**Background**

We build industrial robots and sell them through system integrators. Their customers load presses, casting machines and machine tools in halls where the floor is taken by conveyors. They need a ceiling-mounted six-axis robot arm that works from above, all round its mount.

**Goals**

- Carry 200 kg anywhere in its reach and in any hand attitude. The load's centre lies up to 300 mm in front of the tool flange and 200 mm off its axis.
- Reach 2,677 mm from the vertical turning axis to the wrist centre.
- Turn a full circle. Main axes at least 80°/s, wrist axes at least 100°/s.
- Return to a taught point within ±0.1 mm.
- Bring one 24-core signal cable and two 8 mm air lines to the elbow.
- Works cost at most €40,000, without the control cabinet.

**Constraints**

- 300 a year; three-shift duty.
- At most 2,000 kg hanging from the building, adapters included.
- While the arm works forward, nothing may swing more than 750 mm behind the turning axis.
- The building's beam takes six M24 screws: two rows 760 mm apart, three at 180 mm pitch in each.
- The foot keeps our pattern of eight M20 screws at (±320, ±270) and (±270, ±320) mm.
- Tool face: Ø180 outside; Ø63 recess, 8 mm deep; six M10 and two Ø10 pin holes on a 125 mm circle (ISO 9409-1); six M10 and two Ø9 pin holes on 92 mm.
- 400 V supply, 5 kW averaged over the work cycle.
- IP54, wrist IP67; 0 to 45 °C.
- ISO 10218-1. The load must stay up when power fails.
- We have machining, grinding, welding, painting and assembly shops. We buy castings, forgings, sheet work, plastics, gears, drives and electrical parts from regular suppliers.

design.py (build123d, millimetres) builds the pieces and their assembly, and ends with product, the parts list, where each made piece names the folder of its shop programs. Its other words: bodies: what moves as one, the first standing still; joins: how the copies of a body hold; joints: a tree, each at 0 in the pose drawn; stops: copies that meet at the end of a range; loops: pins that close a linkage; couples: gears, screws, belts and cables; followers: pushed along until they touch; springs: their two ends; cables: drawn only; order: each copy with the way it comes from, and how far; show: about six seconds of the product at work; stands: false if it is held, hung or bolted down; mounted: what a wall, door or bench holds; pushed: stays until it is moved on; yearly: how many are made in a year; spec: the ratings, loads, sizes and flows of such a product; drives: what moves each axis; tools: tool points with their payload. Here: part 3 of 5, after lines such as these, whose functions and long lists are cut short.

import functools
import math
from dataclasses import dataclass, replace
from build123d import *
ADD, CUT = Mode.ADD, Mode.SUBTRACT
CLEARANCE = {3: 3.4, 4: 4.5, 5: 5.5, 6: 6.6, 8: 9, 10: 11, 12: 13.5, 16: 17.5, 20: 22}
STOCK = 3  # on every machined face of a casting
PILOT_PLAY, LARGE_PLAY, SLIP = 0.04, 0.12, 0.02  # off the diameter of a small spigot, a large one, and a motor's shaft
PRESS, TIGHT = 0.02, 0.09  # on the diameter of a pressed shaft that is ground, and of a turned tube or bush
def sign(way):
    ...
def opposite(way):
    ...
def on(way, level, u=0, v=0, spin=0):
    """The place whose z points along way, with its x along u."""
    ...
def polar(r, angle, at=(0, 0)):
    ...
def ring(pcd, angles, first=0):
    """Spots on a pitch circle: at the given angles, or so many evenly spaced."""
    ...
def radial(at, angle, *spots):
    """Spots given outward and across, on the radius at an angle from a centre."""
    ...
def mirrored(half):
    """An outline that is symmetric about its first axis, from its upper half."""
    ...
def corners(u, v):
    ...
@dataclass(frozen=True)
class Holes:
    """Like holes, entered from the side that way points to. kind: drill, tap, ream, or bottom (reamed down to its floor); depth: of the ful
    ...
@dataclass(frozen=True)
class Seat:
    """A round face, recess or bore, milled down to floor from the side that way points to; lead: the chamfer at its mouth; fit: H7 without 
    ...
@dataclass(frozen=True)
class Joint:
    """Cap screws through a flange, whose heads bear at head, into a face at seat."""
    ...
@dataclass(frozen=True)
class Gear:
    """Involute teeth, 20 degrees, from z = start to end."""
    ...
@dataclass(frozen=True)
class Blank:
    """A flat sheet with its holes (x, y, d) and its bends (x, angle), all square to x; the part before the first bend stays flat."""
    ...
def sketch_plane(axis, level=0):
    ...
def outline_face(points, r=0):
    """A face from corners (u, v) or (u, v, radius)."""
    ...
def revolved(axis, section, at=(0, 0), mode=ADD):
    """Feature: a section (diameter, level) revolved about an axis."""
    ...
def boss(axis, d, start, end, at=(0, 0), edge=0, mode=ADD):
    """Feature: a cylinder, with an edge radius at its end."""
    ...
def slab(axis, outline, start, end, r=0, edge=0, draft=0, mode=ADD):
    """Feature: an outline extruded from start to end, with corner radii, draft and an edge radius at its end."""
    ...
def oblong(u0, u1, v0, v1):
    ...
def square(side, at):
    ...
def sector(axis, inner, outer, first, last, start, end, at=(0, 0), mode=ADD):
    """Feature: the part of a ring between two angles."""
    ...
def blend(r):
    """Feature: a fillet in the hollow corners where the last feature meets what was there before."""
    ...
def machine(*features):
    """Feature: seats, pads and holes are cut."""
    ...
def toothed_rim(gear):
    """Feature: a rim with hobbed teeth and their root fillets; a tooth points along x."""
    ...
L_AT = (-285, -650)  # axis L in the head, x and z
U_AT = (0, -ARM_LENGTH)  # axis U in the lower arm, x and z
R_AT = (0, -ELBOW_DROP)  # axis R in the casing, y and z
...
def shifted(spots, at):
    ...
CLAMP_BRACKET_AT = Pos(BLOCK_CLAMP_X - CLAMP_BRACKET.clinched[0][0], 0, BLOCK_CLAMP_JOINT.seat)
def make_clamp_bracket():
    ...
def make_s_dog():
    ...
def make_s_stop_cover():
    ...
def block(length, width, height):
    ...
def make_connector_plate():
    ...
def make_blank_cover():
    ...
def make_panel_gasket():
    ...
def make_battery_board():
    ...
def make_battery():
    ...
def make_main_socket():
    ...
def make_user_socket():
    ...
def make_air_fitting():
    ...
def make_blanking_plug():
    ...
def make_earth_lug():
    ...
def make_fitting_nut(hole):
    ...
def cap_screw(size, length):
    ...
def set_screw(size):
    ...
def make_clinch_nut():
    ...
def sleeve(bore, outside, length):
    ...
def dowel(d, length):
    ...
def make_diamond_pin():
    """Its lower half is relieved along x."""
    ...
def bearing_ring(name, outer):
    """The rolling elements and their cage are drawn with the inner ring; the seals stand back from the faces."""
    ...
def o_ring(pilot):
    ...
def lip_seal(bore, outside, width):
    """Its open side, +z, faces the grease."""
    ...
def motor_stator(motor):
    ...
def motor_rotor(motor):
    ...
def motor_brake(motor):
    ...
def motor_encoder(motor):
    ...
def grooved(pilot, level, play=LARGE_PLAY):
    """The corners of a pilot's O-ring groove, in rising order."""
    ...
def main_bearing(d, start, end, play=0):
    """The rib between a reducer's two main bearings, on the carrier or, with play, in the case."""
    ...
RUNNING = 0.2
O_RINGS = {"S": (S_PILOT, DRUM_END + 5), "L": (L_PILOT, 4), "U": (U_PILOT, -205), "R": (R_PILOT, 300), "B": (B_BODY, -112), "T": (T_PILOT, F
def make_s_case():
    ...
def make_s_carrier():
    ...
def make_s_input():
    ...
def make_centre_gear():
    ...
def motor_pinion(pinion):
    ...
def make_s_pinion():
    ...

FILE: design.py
def flanged_case(axis, joint, pilot_end, flange, body, body_end, core):
    """The case of the L or U reducer, along y."""
    pilot = O_RINGS[axis][0]
    with BuildPart() as case:
        revolved("Y", [(core + RUNNING, pilot_end), (pilot - 2, pilot_end), (pilot - LARGE_PLAY, pilot_end - 1), *grooved(*O_RINGS[axis])[::-1], (pilot - LARGE_PLAY, joint.seat),
                       (flange, joint.seat), (flange, joint.head), (body, joint.head), (body, body_end), (core + RUNNING, body_end), *main_bearing(core, joint.head, joint.seat, RUNNING)])
        machine(joint.centred.clear)
    return case.part


def output_carrier(case_joint, back, face, d, *joints):
    """The carrier of the L or U reducer, along y."""
    d -= LARGE_PLAY
    with BuildPart() as carrier:
        revolved("Y", [(57, back), (d, back), *main_bearing(d, case_joint.seat, case_joint.head), (d, face + 0.5), (d - 1, face), (33, face), (33, face + 24), (57, face + 24)])
        machine(*(joint.centred.tapped for joint in joints))
    return carrier.part


def make_l_case():
    return flanged_case("L", L_CASE_JOINT, 12, L_FLANGE, L_BODY, RING_FACE + 2, L_OUTPUT)


def make_l_carrier():
    return output_carrier(L_CASE_JOINT, 10, L_FACE, L_OUTPUT, L_OUTER_JOINT, L_INNER_JOINT)


def make_u_case():
    return flanged_case("U", U_CASE_JOINT, -190, U_FLANGE, U_BODY, -252, U_OUTPUT)


def make_u_carrier():
    return output_carrier(U_CASE_JOINT, U_FLOOR - 3, U_FACE, U_OUTPUT, U_OUTPUT_JOINT)


def input_gear(joint):
    """The gear that a reducer brings for its motor's shaft."""
    teeth, width, top = Gear(1.5, 19, joint.head - 20, joint.head), *MAIN_MOTOR.key
    with BuildPart() as gear:
        revolved("Z", [(MAIN_MOTOR.shaft, 14), (INPUT_HUB, 14), (INPUT_HUB, 86), (teeth.core, 86), (teeth.core, teeth.end), (0, teeth.end), (0, joint.seat), (MAIN_MOTOR.shaft, joint.seat)])
        toothed_rim(teeth)
        slab("Z", oblong(0, top + KEYWAY_PLAY, -width / 2, width / 2), 13, joint.seat, mode=CUT)
        machine(joint.clear)
    return gear.part


def make_r_case():
    seat, head = R_CASE_JOINT.seat, R_CASE_JOINT.head
    with BuildPart() as case:
        revolved("X", [(R_CORE + RUNNING, seat + 28), (R_PILOT - 2, seat + 28), (R_PILOT - LARGE_PLAY, seat + 27), *grooved(*O_RINGS["R"])[::-1], (R_PILOT - LARGE_PLAY, seat), (R_FLANGE, seat),
                       (R_FLANGE, head, 1.5), (R_BODY, head), (R_BODY, 250), (R_CORE + RUNNING, 250), *main_bearing(R_CORE, 260, seat, RUNNING)])
        machine(R_CASE_JOINT.clear)
    return case.part


def make_r_carrier():
    spigot = R_SPIGOT - LARGE_PLAY
    with BuildPart() as carrier:
        revolved("X", [(R_INPUT + RUNNING, 316), (R_CORE, 316), *main_bearing(R_CORE, R_CASE_JOINT.seat, 260), (R_CORE, 246), (R_BODY, 246, 1.5), (R_BODY, R_FACE), (spigot, R_FACE),
                       (spigot, R_CARRIER_END), (R_CARRIER_BORE, R_CARRIER_END), (R_CARRIER_BORE, 244), (R_INPUT + RUNNING, 244), *main_bearing(R_INPUT, 265, 295, RUNNING)])
        machine(R_OUTPUT_JOINT.tapped, R_OUTLET, R_OUTLET.passage(36), Holes("+X", 316, ((0, 58),), 10, 88))  # the grease crosses the reducer to its outlet
    return carrier.part


def key_of(axis):
    width, height, _, floor, _ = KEYS[axis]
    return width, floor + height


def make_r_input():
    return turned_piece([(TUBES["R"][0], 245), (R_INPUT, 245), *main_bearing(R_INPUT, 265, 295), (R_INPUT, 318), (TUBES["R"][0], 318)], key=key_of("R"))


def make_b_case():
    seat, pilot = COVER_JOINT.seat, B_COVER_PILOT - LARGE_PLAY
    with BuildPart() as case:
        revolved("Y", [(B_OUTPUT + RUNNING, -70), (B_BODY - 2, -70), (B_BODY - PILOT_PLAY, -71), *grooved(*O_RINGS["B"], PILOT_PLAY)[::-1], (B_BODY - PILOT_PLAY, seat), (B_FLANGE, seat), (B_FLANGE, COVER_SEAT),
                       (pilot, COVER_SEAT), (pilot, COVER_SEAT - 5), (pilot - 2, COVER_SEAT - 6), (34 + RUNNING, COVER_SEAT - 6), (34 + RUNNING, B_BACK - 1), (B_OUTPUT + RUNNING, B_BACK - 1),
                       *main_bearing(B_OUTPUT, -125, -85, RUNNING)])
        machine(COVER_JOINT.clear, Holes("-Y", COVER_SEAT - 6, ring(130, 12, 6), 20, 5, through=True))  # the carrier's screws go in through the back wall
    return case.part


def make_b_carrier():
    spigot = B_SPIGOT - PILOT_PLAY
    with BuildPart() as carrier:
        revolved("Y", [(58, B_FACE + 6), (spigot, B_FACE + 6), (spigot, B_FACE), (B_OUTPUT, B_FACE), *main_bearing(B_OUTPUT, -85, -125), (B_OUTPUT, B_BACK), (34 + RUNNING, B_BACK),
                       *main_bearing(34, -120, -85, RUNNING), (34 + RUNNING, -68), (58, -68)])
        machine(B_OUTPUT_JOINT.clear, B_OUTPUT_JOINT.sunk(B_BACK))
    return carrier.part


def make_b_input():
    with BuildPart() as shaft:
        revolved("Z", [(0, 40), (B_INPUT_D + 2 * PRESS, 40), (B_INPUT_D + 2 * PRESS, B_HUB_END), (34, B_HUB_END), *main_bearing(34, 85, 120), (34, 7 - B_BACK), (0, 7 - B_BACK)])
        machine(B_INPUT_SEAT)
    return shaft.part


def make_t_case():
    seat, head = T_CASE_JOINT.seat, T_CASE_JOINT.head
    with BuildPart() as case:
        revolved("X", [(143, seat + 5), (T_PILOT - LARGE_PLAY, seat + 5), *grooved(*O_RINGS["T"])[::-1], (T_PILOT - LARGE_PLAY, seat), (T_FLANGE, seat), (T_FLANGE, head, 2), (T_BODY, head),
                       (T_BODY, T_CASE_END, 2), (T_OUTPUT + RUNNING, T_CASE_END), *main_bearing(T_OUTPUT, -210, -182, RUNNING), (T_OUTPUT + RUNNING, -169), (143, -169)])
        slab("X", corners(T_FLANGE, T_FLATS / 2), seat + 10, T_FACE, mode=Mode.INTERSECT)
        machine(T_CASE_JOINT.clear, T_OUTLET)
    return case.part


def make_t_carrier():
    d = T_OUTPUT - PILOT_PLAY
    with BuildPart() as carrier:
        revolved("X", [(24 + RUNNING, -170), (d, -170), *main_bearing(d, -182, -210), (d, T_FACE + 1), (d - 2, T_FACE), (24 + RUNNING, T_FACE), *main_bearing(24, -210, -182, RUNNING)])
        machine(T_OUTPUT_JOINT.clear, T_OUTPUT_JOINT.sunk(-170))
    return carrier.part


def make_t_input():
    """Measured from the apex of its bevel pair."""
    with BuildPart() as shaft:
        revolved("Z", [(0, 20), (BEVEL_SEAT, 20), (BEVEL_SEAT, T_BEARING), (24, T_BEARING), *main_bearing(24, 182 + CROSS_X, 210 + CROSS_X), (24, 220 + CROSS_X), (0, 220 + CROSS_X)])
        machine(KEYSEATS["T"])
    return shaft.part


def mitre_gear(size, bore, front, hub, hub_end, collar, key):
    """A ground mitre gear with its apex at the origin; the zerol teeth are drawn straight."""
    module, teeth, face = size
    cone, slant = module * teeth / math.sqrt(2), math.sqrt(0.5)
    flank = [(-1.25, 0.36), (0, 0.235), (1, 0.11)]  # height in modules, and half the thickness in pitches
    star = [polar(math.tan(math.pi / 4 + math.atan(h * module / cone)), (k + side * half) * 360 / teeth) for k in range(teeth) for side in (-1, 1) for h, half in flank[::-side]]
    on_cone = lambda along, up: (2 * (along + up) * slant, (along - up) * slant)
    toe, heel_root = 1 - face / cone, on_cone(cone, -2.5 * module)
    toe_tip, toe_root = on_cone(toe * cone, toe * 1.1 * module), on_cone(toe * cone, -toe * 1.6 * module)
    with BuildPart() as gear:
        loft([Pos(0, 0, z) * outline_face([(z * x, z * y) for x, y in star]) for z in (0.3 * cone, cone)], ruled=True)
        revolved("Z", [(0, front), (toe_root[0] - 4, front), toe_root, toe_tip, on_cone(cone, 1.1 * module), heel_root, (0, heel_root[1])], mode=Mode.INTERSECT)
        revolved("Z", [(0, heel_root[1] - 1), (hub, heel_root[1] - 1), (hub, hub_end - 3), (collar, hub_end - 3), (collar, hub_end), (0, hub_end)])
        revolved("Z", [(0, 0), (bore, 0), (bore, hub_end - 0.6), (bore + 1.2, hub_end), (0, hub_end)], mode=CUT)
        slab("Z", oblong(0, key[1] + KEYWAY_PLAY, -key[0] / 2, key[0] / 2), 0, hub_end, mode=CUT)
    return gear.part


def make_b_bevel_pinion():
    with BuildPart() as pinion:
        add(mitre_gear(LARGE_BEVEL, 40, 39, 60, B_BEARING - SHIM, 49, key_of("B")))
        boss("Z", 54, 30, CIRCLIPS["B"][1] + SHIM, mode=CUT)  # room for the circlip
    return pinion.part


def make_b_bevel_gear():
    return mitre_gear(LARGE_BEVEL, B_INPUT_D, 39, 50, B_HUB_END - SHIM, 44, (B_INPUT_SEAT.width, B_INPUT_SEAT.floor + B_INPUT_SEAT.depth))


@functools.cache
def make_t_bevel():
    return mitre_gear(SMALL_BEVEL, SMALL_BORE, BEVEL_FRONT, 34, T_BEARING - SHIM, 22, key_of("T"))


def shim(bore, outside):
    return sleeve(bore + 0.1, outside, SHIM)


def make_clamp():
    """A saddle on its spacer, for the harness, which runs along x."""
    r, t, top = HARNESS_D / 2, CLAMP_STRIP, CLAMP_AXIS + HARNESS_D / 2 + CLAMP_STRIP
    with BuildPart() as clamp:
        slab("X", [(-r - t, 0), (r + t, 0), (r + t, top, r + t - 0.5), (-r - t, top, r + t - 0.5)], -CLAMP_WIDTH / 2, CLAMP_WIDTH / 2)
        slab("Z", corners(CLAMP_WIDTH / 2 - 4, CLAMP_SPAN / 2 + 9), 0, t, 5)
        for x in (-9, 9):  # beads
            slab("X", [(-r - t - 1.5, 10), (r + t + 1.5, 10), (r + t + 1.5, top + 1.5, r + t), (-r - t - 1.5, top + 1.5, r + t)], x - 2, x + 2)
        boss("X", HARNESS_D, -CLAMP_WIDTH, CLAMP_WIDTH, (0, CLAMP_AXIS), mode=CUT)
        machine(Holes("+Z", t, ((0, CLAMP_SPAN / 2), (0, -CLAMP_SPAN / 2)), CLEARANCE[6], t, through=True))
    return clamp.part


def make_block_clamp():
    (length, width, height), joint = BLOCK_CLAMP, BLOCK_CLAMP_JOINT.centred
    with BuildPart() as clamp:
        slab("Z", corners(length / 2, width / 2), joint.seat, joint.seat - height, 6)
        boss("X", BLOCK_CLAMP_BORE, -length, length, (0, BLOCK_CLAMP_AXIS), mode=CUT)
        machine(joint.clear, joint.sunk(joint.seat - height))
    return clamp.part


def make_buffer():
    with BuildPart() as buffer:
        slab("X", oblong(*BUFFER_Y, *BUFFER_Z), BUFFER_SEAT, BUFFER_SEAT - BUFFER_THICKNESS, 4, edge=3)
        machine(BUFFER_JOINT.clear, BUFFER_JOINT.sunk(BUFFER_SEAT - BUFFER_THICKNESS))
    return buffer.part


def stop_block(outline, joint, height):
    top = joint.seat + sign(joint.way) * height
    with BuildPart() as block:
        slab("Y", outline, joint.seat, top, 3, edge=2)
        machine(joint.clear, joint.sunk(top))
    return block.part

# ================================================================ turning head
def head_casting():
    motor_face = S_MOTOR_JOINT.seat
    with BuildPart() as head:
        slab("X", CRADLE_SIDE, 0, 205)
        slab("Y", CRADLE_WAIST, -400, 0, mode=Mode.INTERSECT)
        revolved("Z", [(0, DISC_TOP + 2 + STOCK), (HUB_D, DISC_TOP + 2 + STOCK), (HUB_D, DISC_TOP), (DISC_D, DISC_TOP, 3), (DISC_D, DISC_UNDER, 5), (HUB_D - 22, DISC_UNDER, 10),
                       (HUB_D - 32, -347, 12), (304, HUB_UNDER, 20), (0, HUB_UNDER)])
        boss("Z", S_OUTPUT - 2 * STOCK, DISC_TOP + 10, S_FACE + STOCK, mode=CUT)
        # Neck, reducer ring, stop flange and motor cowl
        slab("Y", NECK, WALL[1] - 2, RING_FACE + 4, edge=8)
        blend(4)
        slab("Y", NECK_RIB, WALL[1] - 4, 140, edge=4)
        boss("Y", RING_D, WALL[0] + 2, RING_FACE, L_AT, 5)
        boss("Y", STOP_FLANGE_D - 40, WALL[0], WALL[1], L_AT)
        sector("Y", 400, STOP_FLANGE_D, 163, 359, WALL[0], WALL[1], L_AT)
        blend(8)
        slab("Y", oblong(L_AT[0] - 30, L_AT[0] + 30, -940, -890), WALL[0], WALL[1], 8)
        blend(8)
        revolved("Y", [(0, WALL[1] - 2), (340, WALL[1] - 2), (326, 118, 6), (296, 118, 6), (288, WALL[1], 6), (236, WALL[1]), (236, WALL[1] + STOCK), (0, WALL[1] + STOCK)], L_AT)
        slab("Y", HEAD_EAR, WALL[0] + 6, EAR_FACE)
        # Balancer bracket: inner wall, the cradle's back and outer cheek
        slab("Y", INNER_WALL, *WALL)
        slab("Y", FEED_PAD, WALL[1] - 4, FEED_PAD_FACE, edge=5)
        slab("Y", REAR_LUG, WALL[1], WALL[0] - 66, 4, edge=3)
        slab("X", CRADLE_BACK, 172, 200)
        boss("Y", 42, -225, LIFTING_HOLE.level, LIFTING_HOLE.spots[0], 4)
        slab("Y", OUTER_CHEEK, CHEEK_INNER, CHEEK_OUTER)
        slab("Y", [(-2, -520, 6), (26, -520, 6), (26, -585, 10), (104, -660, 6), (98, -674, 4), (70, -674, 12), (-2, -597, 12)], CHEEK_INNER - 2, CHEEK_OUTER - 18, edge=3)
        for joint in TRUNNION_JOINTS:
            boss("Y", LUG_D, joint.seat - sign(joint.way) * (LUG_OUTER - LUG_INNER), joint.seat + sign(joint.way) * STOCK, TRUNNION_AT, 2)
        for pad in (*EQUIPMENT_PADS, square(BRACKET_PAD, BRACKET_AT)):
            slab("Y", pad, CHEEK_OUTER + 2, PAD_FACE - STOCK, 9)
            blend(3)
        # Pedestal of the S motor, and the lug that meets the S stop and carries the zero pin
        boss("Z", 140, DISC_UNDER + 2, motor_face + 20, S_MOTOR_AT)
        blend(8)
        slab("Z", square(186, S_MOTOR_AT), motor_face + S_MOTOR_JOINT.through, motor_face - STOCK, 16)
        blend(8)
        slab("Z", STOP_LUG, ZERO_PIN.level, ZERO_PIN.level - ZERO_LUG, edge=3)
        slab("Z", oblong(-326, -292, -34, 34), DISC_UNDER - 10, LUG_PAD, 10, edge=4)
        for spot in DISC_PADS:
            slab("Z", square(60, spot), DISC_UNDER + 2, DISC_PAD_FACE, 10, edge=4)
            blend(4)
        # Cored rooms: gears, harness way, reducer, and pockets in the neck and the cradle
        revolved("Z", [(0, 0), (CENTRE_TEETH.tip + 12, 0), (CENTRE_TEETH.tip + 10, GEAR_ROOM_FLOOR, 5), (TUBE_D + 8, GEAR_ROOM_FLOOR), (TUBE_D + 8, -380), (0, -380)], mode=CUT)
        slab("Y", [(-63, HUB_UNDER), (63, HUB_UNDER), (63, -450, 45), (-63, -450, 45)], 0, 70, mode=CUT)
        slab("Z", oblong(-37, 37, 110, 160), -312, GEAR_ROOM_FLOOR + 8, mode=CUT)
        revolved("Z", [(0, -309), (S_PINION_TEETH.tip + 10, -309, 3), (MAIN_MOTOR.pilot - 2 * STOCK - 8, motor_face - 10), (0, motor_face - 10)], S_MOTOR_AT, CUT)
        revolved("Y", [(0, RING_FACE - 10), (L_FLANGE + 8, RING_FACE - 10), (L_FLANGE + 6, L_CASE_JOINT.seat - STOCK), (L_PILOT - 2 * STOCK, L_CASE_JOINT.seat - STOCK),
                       (L_PILOT - 2 * STOCK, 17, 4), (100, 17), (100, 70), (0, 70)], L_AT, CUT)
        slab("Y", [(-216, -348), (-138, -368), (-138, -482), (-232, -426)], RING_FACE - 1, WALL[0] + 4, 10, mode=CUT)
        sector("Y", RING_D - 16, RING_D + 76, 145, 159, -40, 60, L_AT, CUT)
        boss("Y", LUG_BORE - 2 * STOCK, -420, 80, TRUNNION_AT, mode=CUT)
        boss("Y", 64, 0, 60, LEAD_WINDOW, mode=CUT)
        slab("Y", [(-20, -480), (156, -488), (156, -550), (-20, -545)], 0, 60, 20, mode=CUT)
    return head.part


def make_head():
    with BuildPart() as head:
        add(head_casting())
        machine(*HEAD_SEATS, *HEAD_HOLES)
    return head.part


# ================================================================ lower arm
def arm_section(row, wall=0):
    z, front, back, inner, outer, front_bevel, back_bevel, bevel = row
    front, back, inner, outer, ease = front + wall, back - wall, inner - wall, outer + wall, 0.4 * wall
    return Pos(0, 0, z) * outline_face([(front, inner, 22), (back, inner, 22), (back, outer + bevel - ease, 14), (back - back_bevel + ease, outer, 8),
                                        (front + front_bevel - ease, outer, 8), (front, outer + bevel - ease, 14)])


def arm_room():
    """The beam's core: it follows the walls of both hubs, and reaches into the dog."""
    with BuildPart() as room:
        loft([arm_section(row, ARM_WALL) for row in ((-95, *ARM_ROWS[0][1:]), *ARM_ROWS[1:5], (-1042, *ARM_ROWS[4][1:4], -380, 47, 48, 44))], ruled=True)
        boss("Y", SHOULDER_D - 8, -60, -340, mode=CUT)
        slab("X", [(-130, -240), (DOG_FACE - 18, -240, 8), (DOG_FACE - 18, -334, 8), (-130, -352)], DOG_SIDES[0] + 19, DOG_SIDES[1] - 19)
        boss("Y", U_OUTPUT + 52, -240, -420, U_AT, mode=CUT)
        slab("Y", radial(U_AT, ELBOW_STOP_ANGLE, *oblong(120, 254, -38, 38)), -240, ELBOW_STOP_SEAT - ELBOW_STOP_JOINT.through, 10, mode=CUT)
    return room.part


def arm_casting():
    rim = SHOULDER_D / 2
    with BuildPart() as arm:
        loft([arm_section(row) for row in ARM_ROWS], ruled=True)
        revolved("Y", [(0, SHOULDER_FACE + STOCK), (340, SHOULDER_FACE + STOCK), (340, SHOULDER_FACE - 1), (SHOULDER_D + 4, SHOULDER_FACE - 1, 6), (SHOULDER_D + 2, SHOULDER_BOSS + 1, 5), (0, SHOULDER_BOSS + 1)])
        blend(8)
        revolved("Y", [(0, ELBOW_INNER), (ELBOW_D, ELBOW_INNER, 4), (ELBOW_D - 4, -338, 14), (272, ELBOW_OUTER, 6), (0, ELBOW_OUTER)], U_AT)
        # The shoulder's cup: a slanted rim, a centre boss and two spokes
        slab("X", [(-138, rim + 10), (-140, 175, 40), (SHOULDER_BOSS, -135, 100), (SHOULDER_BOSS - 2, -190), (-400, -190), (-400, rim + 10)], -260, 260, mode=CUT)
        revolved("Y", [(0, SHOULDER_FLOOR - 2), (346, SHOULDER_FLOOR - 2, 10), (358, -320), (0, -320)], mode=CUT)
        revolved("Y", [(0, SHOULDER_FLOOR), (118, SHOULDER_FLOOR), (110, SHOULDER_BOSS + 6, 5), (74, SHOULDER_BOSS + 6), (72, SHOULDER_BOSS, 2), (0, SHOULDER_BOSS)])
        blend(8)
        boss("Y", 44, SHOULDER_FLOOR, SHOULDER_FLOOR - 5, polar(108, 120), 2)
        slab("Y", [polar(45, 205), polar(186, 233), polar(186, 247), polar(45, 275)], SHOULDER_FLOOR, SHOULDER_BOSS + 10, edge=4)
        blend(8)
        slab("Z", [(40, SHOULDER_FLOOR), (186, SHOULDER_FLOOR), (186, EAR_OUTER + 6), (150, EAR_OUTER + 6, 20), (80, SHOULDER_BOSS + 12, 20), (40, SHOULDER_BOSS + 12)], -24, 24)
        # Clevis of the balancer's rod, the dog that meets the stops, and bosses
        revolved("Y", [(0, SHOULDER_FACE - 8), (EAR_D, SHOULDER_FACE - 8, 4), (EAR_D, EAR_OUTER + 1, 4), (130, EAR_OUTER + 1), (130, EAR_OUTER - STOCK), (0, EAR_OUTER - STOCK)], PIN_AT)
        slab("Y", [(PIN_AT[0] + u, v, *r) for u, v, *r in mirrored([(-70, 44, 14), (-38, 58), (-20, 100), (90, 100)])], BALANCER_Y - EAR_GAP / 2, BALANCER_Y + EAR_GAP / 2, mode=CUT)
        boss("Y", PIN_TIP - 2 * STOCK, -60, -260, PIN_AT, mode=CUT)
        slab("X", [(-95, -222), (DOG_FACE + STOCK, -222), (DOG_FACE + STOCK, -350), (-120, -372)], *DOG_SIDES)
        for joint in PLATE_JOINTS:
            boss("Y", PLATE_BOSS_D, joint.seat + 34, joint.seat - STOCK, joint.spots[0])
            blend(4)
        slab("Y", radial(U_AT, ELBOW_STOP_ANGLE, *oblong(166, 252, -38, 38)), ELBOW_STOP_SEAT, ELBOW_STOP_SEAT + ELBOW_STOP_SOCKET.depth, 10, edge=3)
        boss("Y", *ARM_BOSSES[0], 6)
        boss("Y", *ARM_BOSSES[1], 6)
        blend(8)
        boss("Y", 96, ELBOW_OUTER + 5, ELBOW_OUTER - 8, U_AT, 3)
        blend(4)
        for angle in ELBOW_CLUSTERS:
            sector("Y", 110, 250, angle + 48, angle + 72, ELBOW_OUTER + 5, ELBOW_OUTER - 4, U_AT)
        # Cored rooms and their windows
        add(arm_room(), mode=CUT)
        for (x, z), width, length in ARM_WINDOWS:
            slab("Y", oblong(x - width / 2, x + width / 2, z - length / 2, z + length / 2), -420, -290 if z > -800 else -340, width / 2 - 1, mode=CUT)
        slab("Y", oblong(-60, 20, -720, -590), -120, -230, 38, mode=CUT)
        revolved("Y", [(0, -60), (L_OUTPUT - 2 * STOCK, -60), (L_OUTPUT - 2 * STOCK, L_FACE + STOCK), (174, L_FACE + STOCK), (170, SHOULDER_FLOOR + 24, 5),
                       (76, SHOULDER_FLOOR + 24), (68, -270, 20), (0, -270)], mode=CUT)
        revolved("Y", [(0, -240), (U_OUTPUT + 14, -240), (U_OUTPUT + 10, U_FACE + 16), (U_OUTPUT - 2 * STOCK, U_FACE + 6), (U_OUTPUT - 2 * STOCK, U_FACE + STOCK), (106, U_FACE + STOCK),
                       (100, ELBOW_OUTER + 20, 10), (0, ELBOW_OUTER + 20)], U_AT, CUT)
        for angle in SHOULDER_CLUSTERS[:2]:  # reliefs outside the screws
            sector("Y", 296, 324, angle - 26, angle + 26, SHOULDER_FLOOR + 8, SHOULDER_FLOOR - 10, mode=CUT)
        for angle in ELBOW_CLUSTERS:
            sector("Y", 136, 232, angle + 36, angle + 84, U_FACE + 10, ELBOW_OUTER + 24, U_AT, CUT)
        machine(replace(ELBOW_PADS[0], floor=ELBOW_FLOOR - STOCK, length=ELBOW_PADS[0].length - 2 * STOCK, width=ELBOW_PADS[0].width - 2 * STOCK))
    return arm.part


def make_lower_arm():
    with BuildPart() as arm:
        add(arm_casting())
        machine(*ARM_SEATS, PIN_TIP_BORE, *ARM_HOLES)
    return arm.part


def make_upper_plate():
    return sheet_piece(UPPER_PLATE)


def make_lower_plate():
    return sheet_piece(LOWER_PLATE)


def make_head_bracket():
    return sheet_piece(HEAD_BRACKET)


def make_guide():
    return sheet_piece(GUIDE)


# ================================================================ balancer
def case_casting():
    with BuildPart() as case:
        revolved("X", [(CASE_BORE, CASE_FRONT - STOCK), (CASE_D, CASE_FRONT - STOCK), (CASE_D, CASE_BACK - 26), (CASE_D + 4, CASE_BACK - 24), (CASE_D + 4, CASE_BACK + STOCK), (CASE_BORE, CASE_BACK + STOCK)])
        for way in (-1, 1):
            revolved("Y", [(0, way * 130), (112, way * 130), (86, way * (CASE_BOSS + STOCK)), (0, way * (CASE_BOSS + STOCK))])
            blend(3)
            slab("X", [(way * y, z, *r) for y, z, *r in LIFTING_RIB], -12, 12)
        boss("X", CASE_BORE, CASE_FRONT - 10, CASE_BACK + 10, mode=CUT)
    return case.part


CASE_ENDS = [Seat("-X", CASE_FRONT, CASE_D + 10), Seat("-X", CASE_FRONT + 8, CASE_PILOT, 8, lead=1), Seat("+X", CASE_BACK, CASE_D + 10), Seat("+X", CASE_BACK - 8, CASE_PILOT, 8, lead=1)]


def make_balancer_case():
    with BuildPart() as case:
        add(case_casting())
        machine(*CASE_SEATS, *CASE_ENDS, FRONT_JOINT.tapped, CAP_JOINT.tapped, *LIFTING_EYES)
    return case.part


def axial(holes):
    """The same holes in a piece that is turned about z."""
    return replace(holes, way=holes.way[0] + "Z", at=(0, 0))


def make_front_cover():
    return turned_piece(FRONT_COVER, axial(FRONT_JOINT.clear))


def make_end_cap():
    return turned_piece(END_CAP, axial(CAP_JOINT.clear), axial(LID_JOINT.tapped))


def make_lid():
    return sheet_piece(LID)


def make_bush():
    return turned_piece(BUSH)


def make_rod():
    with BuildPart() as rod:
        revolved("Z", ROD)
        for z in ROD_RELIEFS:
            revolved("Z", oblong(RELIEF_D, ROD_THREAD + 2, z, z + RELIEF_WIDTH), mode=CUT)
    return rod.part


def make_spring_plate():
    return turned_piece(SPRING_PLATE)


def eye_casting():
    half = EYE_WIDTH / 2 + STOCK
    with BuildPart() as eye:
        boss("Y", EYE_D, -half, half)
        revolved("X", [(0, 0), (64, 0), (60, EYE_NECK + STOCK), (0, EYE_NECK + STOCK)])
        blend(8)
        boss("Y", BEARINGS["NA 6910"][1] - 2 * STOCK, -half, half, mode=CUT)
    return eye.part


def make_rod_eye():
    with BuildPart() as eye:
        add(eye_casting())
        machine(*EYE_SEATS, EYE_THREAD, EYE_GREASE)
    return eye.part


def spring(which):
    wire, outside, *_ = SPRINGS[which]
    return sleeve(outside - 2 * wire, outside, SPRING_ENDS[which][1] - SPRING_ENDS[which][0])


def make_outer_spring():
    return spring("outer")


def make_middle_spring():
    return spring("middle")


def make_inner_spring():
    return spring("inner")


TRUNNION_HOLES = [Holes("+Z", LUG_OUTER + TRUNNION_CAP, ring(TRUNNION_PCD, 6), CLEARANCE[8], TRUNNION_CAP, through=True),
                  Holes("+Z", TRUNNION_END, ((0, 0),), 10, 14, "tap"), Holes("-Z", TRUNNION_BEARING + 1, ((0, 0),), 8.5, 65, through=True)]  # screws, and the way of the grease
PIN_HOLES = Holes("+Z", -PIN_JOINT.head, PIN_JOINT.spots, CLEARANCE[8], PIN_JOINT.grip, through=True)


def make_trunnion():
    return turned_piece(TRUNNION, *TRUNNION_HOLES)


def make_rod_pin():
    return turned_piece(ROD_PIN, PIN_HOLES)


# ================================================================ elbow casing, forearm and shafts
def pinion_room(axis):
    """The diameter and the front end of the room for a wrist motor's pinion and its screw."""
    pinion = WRIST_PINIONS[axis]
    return pinion.teeth.tip + 10, min(pinion.teeth.start, pinion.screw.head - pinion.screw.size) - 3


def casing_casting():
    with BuildPart() as casing:
        revolved("Y", [(0, CASING_SIDE), (316, CASING_SIDE), (330, CASING_SIDE - 7, 8), (334, U_RIM[0], 6), (U_RIM_D, U_RIM[0], 4), (U_RIM_D, U_RIM[1], 4), (U_FLANGE + 4, U_RIM[1]),
                       (U_FLANGE + 4, U_CASE_JOINT.seat - STOCK), (0, U_CASE_JOINT.seat - STOCK)])
        sector("Y", U_FLANGE + 12, U_RIM_D + 6, 196, 262, U_RIM[0] - 4, U_BLOCK_FACE)  # stop block
        slab("Y", CASING_WEB, CASING_SIDE, U_RIM[0] - 2, edge=8)
        hood = Solid.extrude(sketch_plane("Y", CASING_SIDE) * outline_face(HOOD), (0, HOOD_FAR - CASING_SIDE, 0))
        add(hood.fillet(5, hood.faces().sort_by(Axis.Y)[-1].edges()))
        slab("Z", HOOD_RIB, -124, -98)
        loft([sketch_plane("X", x) * outline_face(oblong(y, CASING_SIDE + 2, *z), 2) for x, y, z in GUSSET], ruled=True)
        slab("X", oblong(-82, 82, -102, -64), CASING_FRONT + 30, CASING_FRONT - 2, 4, edge=2)  # equipment pad
        blend(8)
        # Gear case, with a lobe and a flange for each motor
        revolved("X", [(0, CASING_FRONT - STOCK), (GEARBOX_D, CASING_FRONT - STOCK), (GEARBOX_D, MOTOR_FACE - 2, 6), (0, MOTOR_FACE - 2)], R_AT)
        slab("X", [(CASING_SIDE, -140), (CASING_SIDE, -262), (0, -262), (HOOD_FAR - 6, -200), (HOOD_FAR - 6, -140)], CASING_FRONT, MOTOR_FACE - 20)
        slab("Y", oblong(-306, -258, -206, -124), CASING_SIDE + 4, CASING_SIDE - 2 - STOCK, 8)
        for axis, at in MOTOR_AT.items():
            d, front = pinion_room(axis)
            boss("X", d + 26, MOTOR_FACE - 10, front - 14, at, 10)
            slab("X", square(132, at), MOTOR_FACE - 22, MOTOR_FACE + STOCK, 14)
        for x in (-295, -255):
            slab("X", [(-72, -403, 4), (72, -403, 4), (72, -340), (-72, -340)], x - 10, x + 10)
        # Cored rooms
        revolved("X", [(0, -330), (FOREARM_PILOT - 2 * STOCK, -330), (FOREARM_PILOT - 2 * STOCK, -288), (184, -288, 2), (206, -280, 6), (206, -198, 10), (0, -198)], R_AT, CUT)
        for axis, at in MOTOR_AT.items():
            d, front = pinion_room(axis)
            revolved("X", [(0, front), (d, front, 3), (d + 6, MOTOR_FACE + 10), (0, MOTOR_FACE + 10)], at, CUT)
        slab("Y", HOOD_ROOM, CASING_SIDE + HOOD_WALL, HOOD_FAR - MEDIA_PORTS.depth, mode=CUT)
        slab("X", [(-118, -85), (90, -85), (90, -138, 10), (-32, -130, 40), (-84, -162, 40), (-118, -210, 8)], -282, -200, mode=CUT)
        add(Solid.make_cylinder(HARNESS_WAY_D / 2, math.dist(*HARNESS_WAY), Plane(HARNESS_WAY[0], z_dir=Vector(HARNESS_WAY[1]) - Vector(HARNESS_WAY[0]))), mode=CUT)
        boss("Y", 54, 80, HOOD_FAR + 10, FAR_WINDOW, mode=CUT)
        for angles, outer, mouth in WEB_POCKETS:
            slab("Y", ring(328, angles) + ring(outer, angles[::-1]), mouth, U_RIM[0], 6, edge=4, mode=CUT)
        revolved("Y", [(0, -240), (U_PILOT - 2 * STOCK, -240), (U_PILOT - 2 * STOCK, U_FLOOR - STOCK), (100, U_FLOOR - STOCK), (100, -130), (0, -130)], mode=CUT)
    return casing.part


def make_casing():
    with BuildPart() as casing:
        add(casing_casting())
        machine(*CASING_SEATS, *CASING_HOLES)
    return casing.part


def forearm_form():
    back, end = FOREARM_SPIGOT + STOCK, FOREARM_END - STOCK
    with BuildPart() as forearm:
        revolved("X", [(0, back), (FOREARM_PILOT + 4, back), (FOREARM_PILOT + 2 * STOCK, CASING_FRONT + STOCK), (GEARBOX_D, CASING_FRONT + STOCK), (GEARBOX_D, FOREARM_JOINT.head, 3),
                       (202, FOREARM_JOINT.head, 6), (172, -420, 100), (166, -495), (163, -497), (160, -520), (FOREARM_TUBE + 1, -522), (FOREARM_TUBE, -1097, 40), (R_FLANGE, -1160, 20), (R_FLANGE, end), (0, end)])
        slab("Z", oblong(-440, -345, -8, 34), -50, FOREARM_PAD_HOLES.level, 8, edge=3)  # equipment pad
        slab("Z", oblong(-1165, -1098, -14, 14), -60, FOREARM_GREASE.level, 12, edge=3)  # grease boss
        blend(8)
        for way in (-1, 1):
            slab("Y", oblong(-1194, -1172, -30, 30), way * 95, way * (R_FLANGE / 2 + 2), 4)  # zero marks
    return forearm.part


def forearm_room():
    """A straight core: the wall grows steadily toward the elbow flange, which feeds it"""
    bore, seat, hole = FOREARM_TUBE - 2 * FOREARM_WALL, BEARINGS["6013"][1] - 2 * STOCK, R_SEAL[1] - 2 * STOCK
    with BuildPart() as room:
        revolved("X", [(0, -240), (seat, -240), (seat, -332), (bore, -350, 12), (bore, R_SEAL_WALL[1], 12), (hole, R_SEAL_WALL[1]), (hole, R_SEAL_WALL[0]),
                       (bore + 10, R_SEAL_WALL[0], 5), (R_PILOT - 2 * STOCK, -1160), (R_PILOT - 2 * STOCK, -1270), (0, -1270)])
    return room.part


def forearm_casting():
    with BuildPart() as forearm:
        add(forearm_form())
        add(forearm_room(), mode=CUT)
    return forearm.part


def make_forearm():
    with BuildPart() as forearm:
        add(forearm_casting())
        machine(*FOREARM_SEATS, *FOREARM_HOLES)
    return forearm.part


RETAINER = Blank(tuple((*p, 32) for p in ring(RETAINER_D + 10, 8, 22.5)), ((0, 0, RETAINER_BORE), *((*at, CLEARANCE[6]) for at in RETAINER_JOINT.spots)), t=RETAINER_THICKNESS)


def make_retainer():
    return sheet_piece(RETAINER)


def shaft_gear(axis, *features):
    return turned_piece(SHAFT_GEARS[axis], *features, teeth=SHAFT_GEAR_TEETH[axis])

def shaft_tube(axis):
    d, wall, start, end = TUBES[axis]
    return turned_piece(oblong(d - 2 * wall, d, start, end))


def shaft_end(axis, *features):
    return turned_piece(SHAFT_ENDS[axis], KEYSEATS[axis], *features)


def make_r_gear():
    return shaft_gear("R", CIRCLIP_GROOVES["R"], RETAINER_ACCESS)


def make_b_gear():
    return shaft_gear("B")


def make_t_gear():
    return shaft_gear("T")


def make_r_pinion():
    return motor_pinion(WRIST_PINIONS["R"])


def make_b_pinion():
    return motor_pinion(WRIST_PINIONS["B"])


def make_t_pinion():
    return motor_pinion(WRIST_PINIONS["T"])


def make_r_tube():
    return shaft_tube("R")


def make_b_tube():
    return shaft_tube("B")


def make_t_tube():
    return shaft_tube("T")


def make_r_end():
    return shaft_end("R")


def make_b_end():
    return shaft_end("B", CIRCLIP_GROOVES["B"])


def make_t_end():
    return shaft_end("T", BEVEL_JOINT.tapped)


# ================================================================ wrist
def wrist_body_casting():
    flange = R_OUTPUT_JOINT.head
    with BuildPart() as body:
        boss("X", R_BODY, R_FACE + STOCK, flange, edge=2)
        for way in (-1, 1):  # the fork swings past these bevels
            slab("Y", [(flange - 1, way * 67), (R_FACE - 2, way * 94), (flange - 1, way * 94)], -100, 100, mode=CUT)
        loft([sketch_plane("X", x) * outline_face(corners(NECK_HALF, half), r) for x, half, r in ((0, 46, 14), (100, 46, 14), (150, 52, 26), (flange + 1, 60, 36))], ruled=True)
        blend(3)
        revolved("Y", [(0, B_FACE - STOCK), (164, B_FACE - STOCK), (164, -39, 4), (BLOCK_D, -39), (BLOCK_D, NECK_HALF + 1, 8), (96, NECK_HALF + 1), (96, BLOCK_FAR + STOCK), (0, BLOCK_FAR + STOCK)])
        blend(4)
        revolved("Y", [(0, -70), (B_SPIGOT - 2 * STOCK, -70), (B_SPIGOT - 2 * STOCK, BODY_ROOM_END, 4), (62, BODY_ROOM_END), (62, 70), (0, 70)], mode=CUT)
        revolved("X", [(0, -4), (92, -4), (92, 42), (66, 55), (64, B_BEARING - 6), (62, B_BEARING - 6), (62, 96), (74, 104), (78, 160), (R_SPIGOT - 2 * STOCK, 174), (R_SPIGOT - 2 * STOCK, 210), (0, 210)], mode=CUT)
    return body.part


def make_wrist_body():
    with BuildPart() as body:
        add(wrist_body_casting())
        machine(*BODY_SEATS, B_CARRIER_SEAT, FORK_BEARING_BORE, *BODY_HOLES)
    return body.part


def fork_casting():
    near, front = FORK_RING[1], FORK_FRONT - STOCK
    with BuildPart() as fork:
        # Bridge: a round flange with flats, tapered behind; its corners are the stops of axis B
        boss("X", T_FLANGE, front, -100)
        slab("Y", mirrored([(front, T_FLATS / 2 - 2), (-140, T_FLATS / 2 - 2, 8), (-114, 52, 8)]), -120, CHEEK[1] - 2, mode=Mode.INTERSECT)
        slab("Y", mirrored([(-70, 100), (-128, 84, 20), (FORK_FRONT + 3, 78, 4)]), FORK_RING[0] - 1, near + 4, edge=8)
        slab("Y", oblong(FORK_FRONT + 3, -100, -11, 11), near + 10, near + 1, 4, edge=2)  # rib
        revolved("Y", [(0, FORK_RING[0]), (FORK_D - 18, FORK_RING[0], 4), (FORK_D, FORK_RING[0] - 20, 6), (FORK_D, near - STOCK), (0, near - STOCK)])
        slab("Y", CHEEK_OUTLINE, CHEEK[1] + STOCK, CHEEK[0], edge=4)
        blend(4)
        boss("Y", 76, CHEEK[0] + 2, -36, (CROSS_X, 0), 8)  # room of the last bevel pair
        blend(4)
        slab("Y", oblong(-150, CROSS_X, -37, 37), CHEEK[0] + 2, -35)
        boss("Y", B_BODY - 2 * STOCK, FORK_RING[0] + 1, near - 10, mode=CUT)
        slab("Y", oblong(CROSS_X - 48, 48, -48, 48), CHEEK_FLOOR + STOCK, CHEEK[1] + 10, 47.9, mode=CUT)
        boss("Y", CARTRIDGE_PILOT - 2 * STOCK, CHEEK[0] - 1, CHEEK[1], mode=CUT)
        boss("Y", 59, CHEEK[1], -29, (CROSS_X, 0), 4, CUT)
        boss("X", 57, CROSS_X, front - 1, mode=CUT)
    return fork.part


def make_fork():
    with BuildPart() as fork:
        add(fork_casting())
        machine(*FORK_SEATS, B_CASE_SEAT, CARTRIDGE_BORE, IDLER_PILOT, *FORK_HOLES)
    return fork.part


def make_round_cover():
    return turned_piece(ROUND_COVER, axial(COVER_JOINT.clear), axial(COVER_GREASE), axial(COVER_JACKS))


def gear_cover_casting():
    with BuildPart() as cover:
        slab("Y", CHEEK_OUTLINE, CHEEK[1] - STOCK, GEAR_COVER_JOINT.head, draft=3)
        slab("Y", mirrored([(56, 20, 10), (22, 50, 10), (-152, 50, 10)]), GEAR_COVER_JOINT.head, GEAR_COVER_TOP, draft=20)
    return cover.part


def make_gear_cover():
    with BuildPart() as cover:
        add(gear_cover_casting())
        machine(*GEAR_COVER_SEATS, GEAR_COVER_JOINT.clear_from_seat, CHEEK_GREASE)
    return cover.part


CARTRIDGE_HOLES = axial(CARTRIDGE_JOINTS[0].clear)


def make_cartridge():
    return turned_piece(CARTRIDGE, CARTRIDGE_HOLES, *CARTRIDGE_FLATS)


def make_gear_shaft():
    return turned_piece(GEAR_SHAFT, KEYSEATS["T"], BEVEL_JOINT.tapped, teeth=CHEEK_TEETH)


def make_idler():
    return turned_piece(IDLER, teeth=CHEEK_TEETH)


def make_idler_pin():
    return turned_piece(IDLER_PIN, *IDLER_FLATS, axial(IDLER_JOINT.tapped), axial(IDLER_FOOT_JOINT.clear))


def make_distance_sleeve():
    return turned_piece(DISTANCE_SLEEVE)


def make_tool_flange():
    return turned_piece(TOOL_FLANGE, *FLANGE_HOLES)


# ================================================================ where things go
def meshed(spin, toward, driver, driven):
    """The spin of a gear that meshes with one at this spin, and lies at the angle toward from it."""
    return toward + 180 + 180 / driven - (spin - toward) * driver / driven


S_PINION_SPIN = meshed(0, 90, CENTRE_TEETH.teeth, S_PINION_TEETH.teeth)
PINION_SPIN = {axis: meshed(0, angle, SHAFT_TEETH[axis], PINION_TEETH[axis]) for axis, angle in MOTOR_ANGLE.items()}
MID_SPIN = 180 / SMALL_BEVEL[1] + POSE["B"]
IDLER_SPIN = meshed(MID_SPIN, 180, CHEEK_TEETH.teeth, CHEEK_TEETH.teeth)
CROSS_SPIN = meshed(IDLER_SPIN, 180, CHEEK_TEETH.teeth, CHEEK_TEETH.teeth)
PLUG_SPIN = {"R": -90, "B": -90, "T": 180}
STATOR = {"S": HEAD * on("+Z", S_MOTOR_JOINT.seat, *S_MOTOR_AT), "L": SHOULDER * on("-Y", L_MOTOR_JOINT.seat), "U": CASING * on("-Y", U_MOTOR_JOINT.seat),
          **{axis: CASING * on("-X", MOTOR_FACE, *MOTOR_AT[axis], PLUG_SPIN[axis]) for axis in "RBT"}}
ROTOR = {"S": STATOR["S"] * Rot(0, 0, S_PINION_SPIN), "L": STATOR["L"], "U": STATOR["U"], **{axis: CASING * on("-X", MOTOR_FACE, *MOTOR_AT[axis], -PINION_SPIN[axis]) for axis in "RBT"}}
PINION = {axis: CASING * on("+X", 0, *MOTOR_AT[axis], PINION_SPIN[axis]) for axis in "RBT"}
SHAFT, SHAFT_END = FOREARM * on("+X", 0), WRIST * on("+X", 0)
B_INPUT = WRIST * on("-Y", 0, spin=180 / LARGE_BEVEL[1])
MID_SHAFT, IDLER_SHAFT, CROSS_SHAFT = (HAND * on("+Y", 0, x, 0, spin) for x, spin in ((0, MID_SPIN), (IDLER_X, IDLER_SPIN), (CROSS_X, CROSS_SPIN)))
T_INPUT = HAND * on("-X", CROSS_X, spin=180 / SMALL_BEVEL[1] + 180 - CROSS_SPIN)
PANEL_AT = BASE * on("+X", BOX_BACK + GASKET)
BOARD = BASE * on("-X", BOARD_LEVEL, *BOARD_AT)
CLAMPS = [HEAD * HEAD_BRACKET_AT * HEAD_BRACKET.place(*BRACKET_CLAMP[:2]) * Rot(0, 0, -BRACKET_CLAMP[2]) * Rot(180, 0, 0),
          ARM * UPPER_PLATE_AT * UPPER_PLATE.place(*UPPER_CLAMP[:2], UPPER_PLATE.t),
          ARM * LOWER_PLATE_AT * LOWER_PLATE.place(*LOWER_CLAMP[:2], LOWER_PLATE.t),
          CASING * GUIDE_AT * GUIDE.place(*GUIDE_CLAMP[:2], GUIDE.t) * Rot(0, 0, -GUIDE_CLAMP[2])]
CLAMP_JOINT = Joint("+Z", CLAMP_STRIP, 0, ((0, CLAMP_SPAN / 2), (0, -CLAMP_SPAN / 2)), 6, 10)
TAPPED_CLAMP_JOINT = replace(CLAMP_JOINT, length=CLAMP_STRIP + HEAVY_SHEET)
CLINCH_NUTS = [place * on("-Z", -UPPER_PLATE.t, *spot) for place in CLAMPS[1:3] for spot in CLAMP_JOINT.spots]
S_PINION_AT = HEAD * on("+Z", 0, *S_MOTOR_AT, S_PINION_SPIN)
BRACKET_NUTS = [*(BASE * on("+Z", CLAMP_BRACKET_TOP, *at) for at in BLOCK_CLAMP_JOINT.clear.centres),
                *(BASE * on("-X", CLAMP_BRACKET_JOINT.seat - CLAMP_BRACKET_SHEET, *at) for at in CLAMP_BRACKET_JOINT.spots)]
SLOT_SEALS = [BASE * Pos(-SLOT_WIDTH / 2, side * SLOT_SEAL_Y, -SLOT_DEPTH) for side in (-1, 1)]
S_DOG_FRAME = BASE * Pos(*S_DOG_AT, S_DOG_SEAT)
S_BUFFERS = [BASE * on("+Z", S_DOG_SEAT + 0.5, *beside_dog(side, (S_BUFFER_SPAN[0], S_BUFFER_THICKNESS / 2))[0], 180 - side * S_DOG_SWING) for side in (-1, 1)]
IDLER_PIN_AT = HAND * on("+Y", 0, IDLER_X)
# Fittings: the outer face of the wall, and the wall's thickness
AIR_FITTINGS = [*((BASE * on("+X", PANEL_FACE, *at), PANEL) for at in AIR_PORTS), *((CASING * place, MEDIA_PORTS.depth) for place in MEDIA_PORTS.places)]
SPARE_FITTING = (BASE * on("+X", PANEL_FACE, *SPARE_PORT), PANEL)
USER_SOCKETS = [(BASE * on("+X", PANEL_FACE, *USER_SOCKET), PANEL), (CASING * on("+Y", HOOD_FAR, *MEDIA_SOCKET), MEDIA_PORTS.depth)]
TRUNNIONS = [HEAD * on(joint.way, BALANCER_Y, *TRUNNION_AT) for joint in TRUNNION_JOINTS]
# Each grease room: the body that its plugs sit in, their frames and their holes. The plugs go in with sealant, and the faces of a room that have no O-ring take liquid gasket
GREASE_PORTS = {"eye": ("rod", [EYE], EYE_GREASE), "head": ("head", [HEAD], HEAD_GREASE), "trunnions": ("head", TRUNNIONS, TRUNNION_HOLES[1]), "shoulder": ("lower arm", [ARM], SHOULDER_GREASE),
                "elbow": ("lower arm", [ARM], ELBOW_GREASE), "casing": ("casing", [CASING], CASING_GREASE), "R inlet": ("casing", [FOREARM], FOREARM_GREASE), "R outlet": ("wrist", [WRIST], R_OUTLET),
                "body": ("wrist", [WRIST], BODY_GREASE), "cover": ("fork", [HAND], COVER_GREASE), "cheek": ("fork", [HAND], CHEEK_GREASE), "T inlet": ("fork", [HAND], T_INLET),
                "T outlet": ("fork", [HAND], T_OUTLET), "S vent": ("base", [BASE], S_VENT)}
PLUGS = [(port, body, frame * place) for port, (body, frames, holes) in GREASE_PORTS.items() for frame in frames for place in holes.places]
# Each lip seal: its size, its places, its body and the piece that it is pressed into
SEALS = {"Tube seal": (TUBE_SEAL, [HEAD * Pos(0, 0, GEAR_ROOM_FLOOR - TUBE_SEAL[2])], "head", "Turning head-1"),
         "Eye seal": (EYE_SEAL, [EYE * on(opposite(way), sign(way) * (EYE_WIDTH / 2 - 2)) for way in ("-Y", "+Y")], "rod", "Rod eye-1"),
         "R shaft seal": (R_SEAL, [FOREARM * on("-X", R_SEAL_WALL[0] + R_SEAL[2])], "casing", "Forearm-1"),
         "T shaft seal": (T_SEAL, [WRIST * on("-X", T_BEARING_END + T_SEAL[2] + 2)], "B shaft", "B shaft end-1"),
         "Fork seal": (FORK_SEAL, [WRIST * on("-Y", BLOCK_FAR)], "wrist", "Wrist body-1")}
B_INPUT_KEY = B_INPUT * Pos(B_INPUT_SEAT.floor - KEYSEATS["B"].floor, 0, B_INPUT_SEAT.at[1] - KEYSEATS["B"].at[1])
T_BEVEL_SHAFTS = (SHAFT_END, MID_SHAFT, CROSS_SHAFT, T_INPUT)
# Each bearing: its size, its place, and the bodies of its inner and outer ring
BEARING_PLACES = {
    "Trunnion bearing": ("NA 4910", [BALANCER * on(way, sign(way) * TRUNNION_BEARING) for way in ("-Y", "+Y")], ["head"] * 2, ["balancer"] * 2),
    "Eye bearing": ("NA 6910", [EYE * on("+Y", -EYE_BEARING)], ["lower arm"], ["rod"]),
    "R shaft bearing": ("6013", [FOREARM * on("+X", R_BEARING)], ["R shaft"], ["casing"]),
    "B rear bearing": ("NU 1009", [FOREARM * on("+X", SHAFT_BEARING["B"][1])], ["B shaft"], ["R shaft"]),
    "T rear bearing": ("6906", [FOREARM * on("+X", SHAFT_BEARING["T"][1])], ["T shaft"], ["B shaft"]),
    "B front bearing": ("6008", [WRIST * on("+X", B_BEARING)], ["B shaft"], ["wrist"]),
    "T front bearing": ("NKIA 5903", [WRIST * on("+X", T_BEARING)], ["T shaft"], ["B shaft"]),
    "Fork bearing": ("6811", [WRIST * on("+Y", FORK_BEARING)], ["fork"], ["wrist"]),
    "Gear shaft bearing": ("30203", [HAND * on("+Y", y, x) for x in (0, CROSS_X) for y in (T_BEARING, TAPER_GAP[1])], ["T mid gear"] * 2 + ["T cross gear"] * 2, ["fork"] * 4),
    "Idler bearing": ("3202", [IDLER_PIN_AT * Pos(0, 0, IDLER_BEARING)], ["fork"], ["T idler"])}
# Each set of cap screws: its body, or one for each joint, and its joints with their frames
SCREWS = {
    "Plate screw": ("base", [(BASE, PLATE_JOINT)]), "Foot screw": ("base", [(BASE, FOOT_JOINT)]), "Panel screw": ("base", [(BASE, PANEL_JOINT)]),
    "Socket screw": ("base", [(BASE, MAIN_SOCKET_JOINT)]), "Board screw": ("base", [(BASE, BOARD_JOINT)]), "Battery screw": ("base", [(BASE, BATTERY_JOINT)]),
    "Block clamp screw": ("base", [(BASE, BLOCK_CLAMP_JOINT)]), "Blank cover screw": ("base", [(BASE, BLANK_COVER_JOINT)]), "Earth screw": ("base", [(BASE, EARTH_JOINT)]),
    "Clamp bracket screw": ("base", [(BASE, CLAMP_BRACKET_JOINT)]), "S stop screw": ("base", [(BASE, S_STOP_JOINT)]), "S pinion screw": ("S motor", [(S_PINION_AT, S_PINION.screw)]),
    **{f"{axis} input screw": (f"{axis} motor", [(ROTOR[axis], joint)]) for axis, joint in INPUT_JOINTS.items()},
    "Wrist pinion screw": ([f"{axis} motor" for axis in "RBT"], [(PINION[axis], WRIST_PINION_JOINT) for axis in "RBT"]), "Retainer screw": ("casing", [(FOREARM, RETAINER_JOINT)]),
    "Bevel screw": (["T shaft", "T mid gear", "T cross gear"], [(shaft, BEVEL_JOINT) for shaft in T_BEVEL_SHAFTS[:3]]), "Idler foot screw": ("fork", [(HAND, IDLER_FOOT_JOINT)]),
    "S case screw": ("base", [(BASE, S_CASE_JOINT)]), "S output screw": ("head", [(HEAD, S_OUTPUT_JOINT)]), "Centre gear screw": ("S input", [(HEAD, CENTRE_JOINT)]),
    "S motor screw": ("head", [(HEAD, S_MOTOR_JOINT)]), "L case screw": ("head", [(HEAD, L_CASE_JOINT)]), "L motor screw": ("head", [(HEAD, L_MOTOR_JOINT)]),
    "Trunnion screw": ("head", [(HEAD, joint) for joint in TRUNNION_JOINTS]), "Bracket screw": ("head", [(HEAD, BRACKET_JOINT)]), "Buffer screw": ("head", [(HEAD, BUFFER_JOINT)]),
    "Rear stop screw": ("head", [(HEAD, REAR_STOP_JOINT)]), "Elbow stop screw": ("lower arm", [(ARM, ELBOW_STOP_JOINT)]),
    "Shoulder screw": ("lower arm", [(ARM, L_OUTER_JOINT)]), "Shoulder bolt": ("lower arm", [(ARM, L_INNER_JOINT)]), "Elbow screw": ("lower arm", [(ARM, U_OUTPUT_JOINT)]),
    "Rod pin screw": ("lower arm", [(ARM, PIN_JOINT)]), "Harness plate screw": ("lower arm", [(ARM, joint) for joint in PLATE_JOINTS]),
    "Front cover screw": ("balancer", [(BALANCER, FRONT_JOINT)]), "End cap screw": ("balancer", [(BALANCER, CAP_JOINT)]), "Lid screw": ("balancer", [(BALANCER, LID_JOINT)]),
    "U case screw": ("casing", [(CASING, U_CASE_JOINT)]), "U motor screw": ("casing", [(CASING, U_MOTOR_JOINT)]), "Guide screw": ("casing", [(CASING, GUIDE_JOINT)]),
    "Wrist motor screw": ("casing", [(CASING, joint) for joint in WRIST_MOTOR_JOINTS]), "Forearm screw": ("casing", [(CASING, FOREARM_JOINT)]),
    "R case screw": ("casing", [(CENTRE, R_CASE_JOINT)]), "R output screw": ("wrist", [(WRIST, R_OUTPUT_JOINT)]), "B output screw": ("wrist", [(WRIST, B_OUTPUT_JOINT)]),
    "Round cover screw": ("fork", [(HAND, COVER_JOINT)]), "Cartridge screw": ("fork", [(HAND, joint) for joint in CARTRIDGE_JOINTS]), "Gear cover screw": ("fork", [(HAND, GEAR_COVER_JOINT)]),
    "Idler screw": ("fork", [(HAND, IDLER_JOINT)]), "T case screw": ("fork", [(HAND, T_CASE_JOINT)]), "Flange screw": ("flange", [(TOOL, T_OUTPUT_JOINT)]),
    "Head clamp screw": ("head", [(CLAMPS[0], TAPPED_CLAMP_JOINT)]), "Arm clamp screw": ("lower arm", [(place, CLAMP_JOINT) for place in CLAMPS[1:3]]), "Guide clamp screw": ("casing", [(CLAMPS[3], TAPPED_CLAMP_JOINT)])}

def screws(name):
    return [frame * place * cap_screw(joint.size, joint.length) for frame, joint in SCREWS[name][1] for place in joint.clear.places]


def rings(name, outer):
    size, places, *_ = BEARING_PLACES[name]
    return [place * bearing_ring(size, outer) for place in places]


def seals(name):
    size, places, *_ = SEALS[name]
    seal = lip_seal(*size)
    return [place * seal for place in places]


def motor_of(axis):
    return MAIN_MOTOR if axis in "SLU" else WRIST_MOTOR


if __name__ == "__main__":
    clamp, plug, cartridge, gear_shaft, trunnion = make_clamp(), set_screw(10), make_cartridge(), make_gear_shaft(), make_trunnion()
    air_fitting, user_socket, clinch_nut = make_air_fitting(), make_user_socket(), make_clinch_nut()
    assembly = Compound(children=[
        BASE * make_ceiling_plate(),  # Ceiling plate-1
        BASE * make_mounting_plate(),  # Mounting plate-1
        BASE * make_base(),  # Base-1
        BASE * Pos(*DOWELS.spots[0], -DOWEL_LENGTH / 2) * dowel(DOWELS.d, DOWEL_LENGTH),  # Base dowel-1
        BASE * on("+Z", -DOWEL_LENGTH / 2, *DOWELS.spots[1], 45) * make_diamond_pin(),  # Diamond pin-1
        *[BASE * Pos(*at, -FOOT - WASHER) * sleeve(21, 37, WASHER) for at in FOOT_SPOTS],  # Foot washer
        BASE * make_cable_tube(),  # Cable tube-1
        *[place * block(SLOT_WIDTH, *SLOT_SEAL) for place in SLOT_SEALS],  # Slot seal
        S_DOG_FRAME * make_s_dog(),  # S stop dog-1
        BASE * Pos(*S_DOG_AT, S_DOG_PIN.level + S_DOG_PIN.depth - S_DOG_PIN_LENGTH) * dowel(S_DOG_PIN.d, S_DOG_PIN_LENGTH),  # S stop pin-1
        *[place * block(S_BUFFER_SPAN[1] - S_BUFFER_SPAN[0], S_BUFFER_THICKNESS, S_DOG_THICKNESS) for place in S_BUFFERS],  # S stop buffer
        BASE * make_s_stop_cover(),  # S stop cover-1
        BASE * CLAMP_BRACKET_AT * make_clamp_bracket(),  # Clamp bracket-1
        BASE * Pos(*BLOCK_CLAMP_JOINT.at) * make_block_clamp(),  # Cable clamp-1
        BASE * on("+X", EARTH_JOINT.seat, *EARTH_JOINT.at) * make_earth_lug(),  # Earth lug-1
        BASE * on("+X", BOX_BACK) * make_panel_gasket(),  # Panel gasket-1
        PANEL_AT * make_connector_plate(),  # Connector plate-1
        BASE * on("+X", PANEL_FACE, *MAIN_SOCKET) * make_main_socket(),  # Main socket-1
        *[place * user_socket for place, _ in USER_SOCKETS],  # User socket
        *[place * Pos(0, 0, -wall - 5) * make_fitting_nut(USER_SOCKET_D) for place, wall in USER_SOCKETS],  # Socket nut
        *[place * air_fitting for place, _ in AIR_FITTINGS],  # Air fitting
        *[place * Pos(0, 0, -wall - 5) * make_fitting_nut(AIR_PORT_D) for place, wall in (*AIR_FITTINGS, SPARE_FITTING)],  # Fitting nut
        SPARE_FITTING[0] * make_blanking_plug(),  # Blanking plug-1
        BASE * on("+X", PANEL_FACE, *FIELDBUS_PORT) * make_blank_cover(),  # Blank cover-1
        *[BASE * on("-X", PANEL_FACE, *at) * sleeve(3, 4.2, STANDOFF + PANEL) for at in shifted(BOARD_SPOTS, BOARD_AT)],  # Standoff
        BOARD * make_battery_board(),  # Battery board-1
        BASE * on("-X", BATTERY_JOINT.seat, *BATTERY_AT) * make_battery(),  # Encoder battery-1
        BASE * make_s_case(),  # S reducer case-1
        HEAD * make_s_carrier(),  # S reducer carrier-1
        HEAD * make_s_input(),  # S reducer input-1
        BASE * Pos(0, 0, O_RINGS["S"][1]) * o_ring(S_PILOT),  # S O-ring-1
        HEAD * make_centre_gear(),  # Centre gear-1
        HEAD * make_head(),  # Turning head-1
        *seals("Tube seal"),  # Tube seal
        HEAD * Pos(*ZERO_PIN.spots[0], ZERO_PIN.level - ZERO_PIN.depth) * dowel(ZERO_PIN.d, 40),  # Zero pin-1
        HEAD * make_buffer(),  # Shoulder buffer-1
        HEAD * stop_block(REAR_STOP, REAR_STOP_JOINT, REAR_STOP_HEIGHT),  # Rear stop-1
        S_PINION_AT * make_s_pinion(),  # S pinion-1
        *[STATOR[axis] * motor_stator(MAIN_MOTOR) for axis in "SLU"],  # Main motor stator
        *[ROTOR[axis] * motor_rotor(MAIN_MOTOR) for axis in "SLU"],  # Main motor rotor
        *[STATOR[axis] * motor_brake(MAIN_MOTOR) for axis in "SLU"],  # Main motor brake
        *[STATOR[axis] * motor_encoder(MAIN_MOTOR) for axis in "SLU"],  # Main motor encoder
        SHOULDER * make_l_case(),  # L reducer case-1
        ARM * make_l_carrier(),  # L reducer carrier-1
        ROTOR["L"] * input_gear(INPUT_JOINTS["L"]),  # L reducer input-1
        SHOULDER * on("+Y", O_RINGS["L"][1]) * o_ring(L_PILOT),  # L O-ring-1
        ARM * make_lower_arm(),  # Lower arm-1
        ARM * stop_block(ELBOW_STOP, ELBOW_STOP_JOINT, ELBOW_STOP_HEIGHT),  # Elbow stop-1
        ARM * on("-Y", 0, *PIN_AT) * make_rod_pin(),  # Rod pin-1
        *[place * trunnion for place in TRUNNIONS],  # Trunnion
        *[place * Pos(0, 0, TRUNNION_SHOULDER - THRUST_WASHER[2]) * sleeve(*THRUST_WASHER) for place in TRUNNIONS],  # Thrust washer
        BALANCER * make_balancer_case(),  # Balancer case-1
        BALANCER * on("+X", 0) * make_front_cover(),  # Balancer front cover-1
        BALANCER * on("+X", 0) * make_end_cap(),  # Balancer end cap-1
        BALANCER * on("+X", CAP_END) * make_lid(),  # Balancer lid-1
        BALANCER * on("+X", 0) * make_bush(),  # Guide bush-1
        EYE * on("+X", 0) * make_rod(),  # Balancer rod-1
        EYE * on("+X", 0) * make_spring_plate(),  # Spring plate-1
